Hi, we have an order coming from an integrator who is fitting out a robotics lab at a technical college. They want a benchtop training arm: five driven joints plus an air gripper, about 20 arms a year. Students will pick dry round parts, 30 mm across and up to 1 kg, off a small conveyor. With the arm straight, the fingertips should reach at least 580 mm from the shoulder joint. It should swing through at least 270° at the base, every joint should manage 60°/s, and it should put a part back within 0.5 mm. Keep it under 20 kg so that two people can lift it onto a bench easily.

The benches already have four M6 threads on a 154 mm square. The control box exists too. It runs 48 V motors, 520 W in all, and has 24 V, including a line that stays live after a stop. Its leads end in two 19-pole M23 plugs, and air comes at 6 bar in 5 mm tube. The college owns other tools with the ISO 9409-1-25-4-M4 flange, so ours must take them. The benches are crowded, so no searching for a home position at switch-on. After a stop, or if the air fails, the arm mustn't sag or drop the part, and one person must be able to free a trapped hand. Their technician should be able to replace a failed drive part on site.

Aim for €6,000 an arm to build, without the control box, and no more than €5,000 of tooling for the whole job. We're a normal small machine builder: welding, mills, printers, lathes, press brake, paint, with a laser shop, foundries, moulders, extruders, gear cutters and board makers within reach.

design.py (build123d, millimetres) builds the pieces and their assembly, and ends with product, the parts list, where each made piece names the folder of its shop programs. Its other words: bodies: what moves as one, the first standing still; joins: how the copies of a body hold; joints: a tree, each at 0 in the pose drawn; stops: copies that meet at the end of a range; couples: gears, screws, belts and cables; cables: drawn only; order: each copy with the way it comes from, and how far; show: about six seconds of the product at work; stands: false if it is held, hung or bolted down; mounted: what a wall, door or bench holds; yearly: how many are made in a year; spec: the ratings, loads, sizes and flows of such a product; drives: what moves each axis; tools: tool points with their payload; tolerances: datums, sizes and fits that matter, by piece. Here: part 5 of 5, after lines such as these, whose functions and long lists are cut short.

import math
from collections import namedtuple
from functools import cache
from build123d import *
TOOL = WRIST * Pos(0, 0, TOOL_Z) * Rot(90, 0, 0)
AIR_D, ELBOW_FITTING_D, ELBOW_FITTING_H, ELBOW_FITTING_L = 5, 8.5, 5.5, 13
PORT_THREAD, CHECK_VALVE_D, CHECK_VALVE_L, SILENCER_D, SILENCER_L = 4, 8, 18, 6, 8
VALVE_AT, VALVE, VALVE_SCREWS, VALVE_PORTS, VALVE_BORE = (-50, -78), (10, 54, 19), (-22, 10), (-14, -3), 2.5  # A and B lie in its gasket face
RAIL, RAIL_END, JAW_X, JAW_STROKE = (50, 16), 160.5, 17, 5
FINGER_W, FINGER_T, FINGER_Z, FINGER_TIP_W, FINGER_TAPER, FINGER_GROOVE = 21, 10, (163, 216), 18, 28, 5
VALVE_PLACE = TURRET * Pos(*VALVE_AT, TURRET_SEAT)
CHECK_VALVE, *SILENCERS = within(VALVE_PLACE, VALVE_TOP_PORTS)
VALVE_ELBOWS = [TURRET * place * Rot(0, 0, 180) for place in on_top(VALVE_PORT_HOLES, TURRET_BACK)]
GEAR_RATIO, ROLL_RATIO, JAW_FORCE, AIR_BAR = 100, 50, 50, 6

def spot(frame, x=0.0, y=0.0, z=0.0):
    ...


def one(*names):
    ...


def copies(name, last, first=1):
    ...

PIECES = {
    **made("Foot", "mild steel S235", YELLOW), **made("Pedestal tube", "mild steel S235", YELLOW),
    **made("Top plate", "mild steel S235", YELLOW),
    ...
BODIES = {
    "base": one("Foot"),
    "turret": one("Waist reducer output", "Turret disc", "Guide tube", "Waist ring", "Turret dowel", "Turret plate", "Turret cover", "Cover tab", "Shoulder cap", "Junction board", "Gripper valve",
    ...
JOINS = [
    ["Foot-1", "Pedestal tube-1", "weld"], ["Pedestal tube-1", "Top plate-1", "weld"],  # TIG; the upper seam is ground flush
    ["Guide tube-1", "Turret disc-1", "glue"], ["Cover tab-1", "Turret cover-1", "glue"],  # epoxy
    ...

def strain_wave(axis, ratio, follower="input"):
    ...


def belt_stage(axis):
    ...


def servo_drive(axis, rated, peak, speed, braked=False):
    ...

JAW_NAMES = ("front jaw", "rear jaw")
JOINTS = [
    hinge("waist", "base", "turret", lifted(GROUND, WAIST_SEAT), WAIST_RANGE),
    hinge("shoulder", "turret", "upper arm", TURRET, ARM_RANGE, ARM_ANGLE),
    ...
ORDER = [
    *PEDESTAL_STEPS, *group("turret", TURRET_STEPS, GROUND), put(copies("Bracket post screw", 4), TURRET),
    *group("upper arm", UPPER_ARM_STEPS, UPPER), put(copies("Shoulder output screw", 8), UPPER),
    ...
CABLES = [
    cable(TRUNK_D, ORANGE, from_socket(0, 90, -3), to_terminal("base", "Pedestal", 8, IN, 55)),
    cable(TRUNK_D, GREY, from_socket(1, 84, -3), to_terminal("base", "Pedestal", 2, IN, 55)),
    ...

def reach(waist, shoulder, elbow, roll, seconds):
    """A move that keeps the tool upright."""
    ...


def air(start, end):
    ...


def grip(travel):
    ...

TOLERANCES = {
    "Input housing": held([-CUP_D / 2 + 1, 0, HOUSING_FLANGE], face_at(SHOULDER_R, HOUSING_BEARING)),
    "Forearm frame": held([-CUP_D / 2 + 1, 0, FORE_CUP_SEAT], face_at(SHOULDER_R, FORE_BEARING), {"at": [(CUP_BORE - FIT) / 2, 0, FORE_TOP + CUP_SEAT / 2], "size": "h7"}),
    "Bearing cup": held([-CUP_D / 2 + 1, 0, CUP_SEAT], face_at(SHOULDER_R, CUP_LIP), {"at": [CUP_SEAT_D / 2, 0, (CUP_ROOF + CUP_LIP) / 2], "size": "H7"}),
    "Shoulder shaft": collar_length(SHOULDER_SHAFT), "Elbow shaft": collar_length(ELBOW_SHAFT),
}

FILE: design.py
product = {
    "name": "Benchtop training robot arm",
    "yearly": 20,
    "pieces": PIECES,
    "bodies": BODIES,
    "joins": JOINS,
    "joints": JOINTS,
    "stops": [{"joint": name, "at": end, "between": [f"Gripper jaw-{k}", "Gripper rail-1"]} for k, name in enumerate(JAW_NAMES, 1) for end in (0, JAW_STROKE)],
    "couples": [strain_wave("Waist", -GEAR_RATIO), strain_wave("Shoulder", -GEAR_RATIO), strain_wave("Elbow", GEAR_RATIO), strain_wave("Pitch", GEAR_RATIO), strain_wave("Roll", -ROLL_RATIO, "rotor"),
                *[belt_stage(axis) for axis in ("Waist", "Shoulder", "Elbow", "Pitch")]],
    "drives": [servo_drive("Waist", 28, 80, 90), servo_drive("Shoulder", 40, 82, 60, True), servo_drive("Elbow", 18, 50, 90, True), servo_drive("Pitch", 5, 11, 120, True), servo_drive("Roll", 1.5, 3.3, 180),
               *[{"joint": name, "by": ["Gripper body-1", f"Gripper jaw-{k}"], "rated": JAW_FORCE, "peak": JAW_FORCE, "speed": 50} for k, name in enumerate(JAW_NAMES, 1)]],
    # The payload comes on top of the gripper. Round work in the vees slips at 58 N dry and 23 N oily (friction 0.5 and 0.2): 1 kg is for dry work, 0.5 kg for oily.
    "tools": [{"on": "Gripper body-1", "at": spot(TOOL, z=FINGER_Z[1] - FINGER_TAPER / 2), "payload_kg": 1}],
    "cables": CABLES,
    "order": ORDER,
    "show": [reach(60, -35, 15, 0, 1.0), reach(60, -58, 15, 0, 0.6), grip(JAW_STROKE), reach(60, -30, 25, 0, 0.7), reach(-90, -30, 40, 90, 1.8), reach(-90, -68, 35, 90, 0.7), grip(0),
             {"move": {"waist": 0, "shoulder": 0, "elbow": 0, "pitch": 0, "roll": 0}, "seconds": 1.3}],
    "tolerances": TOLERANCES,
    "stands": False,
    "mounted": one("Foot") + copies("Foot screw", 4),
    "spec": {"grams": 17000, "volts": 48, "watts": 520,
             "mates": [["Tool shaft-1", "PCD 25"]],
             "flows": [*[air(spot(VALVE_PLACE, 0, y, -3), spot(elbow, ELBOW_FITTING_L - 2, 0, ELBOW_FITTING_H)) for y, elbow in zip(VALVE_PORTS, VALVE_ELBOWS)],  # A and B
                       air(spot(CHECK_VALVE, z=CHECK_VALVE_L - 2), spot(CHECK_VALVE, z=-8)),  # P
                       *[air(spot(place, z=-8), spot(place, z=SILENCER_L - 1)) for place in SILENCERS]]},  # EA and EB
}
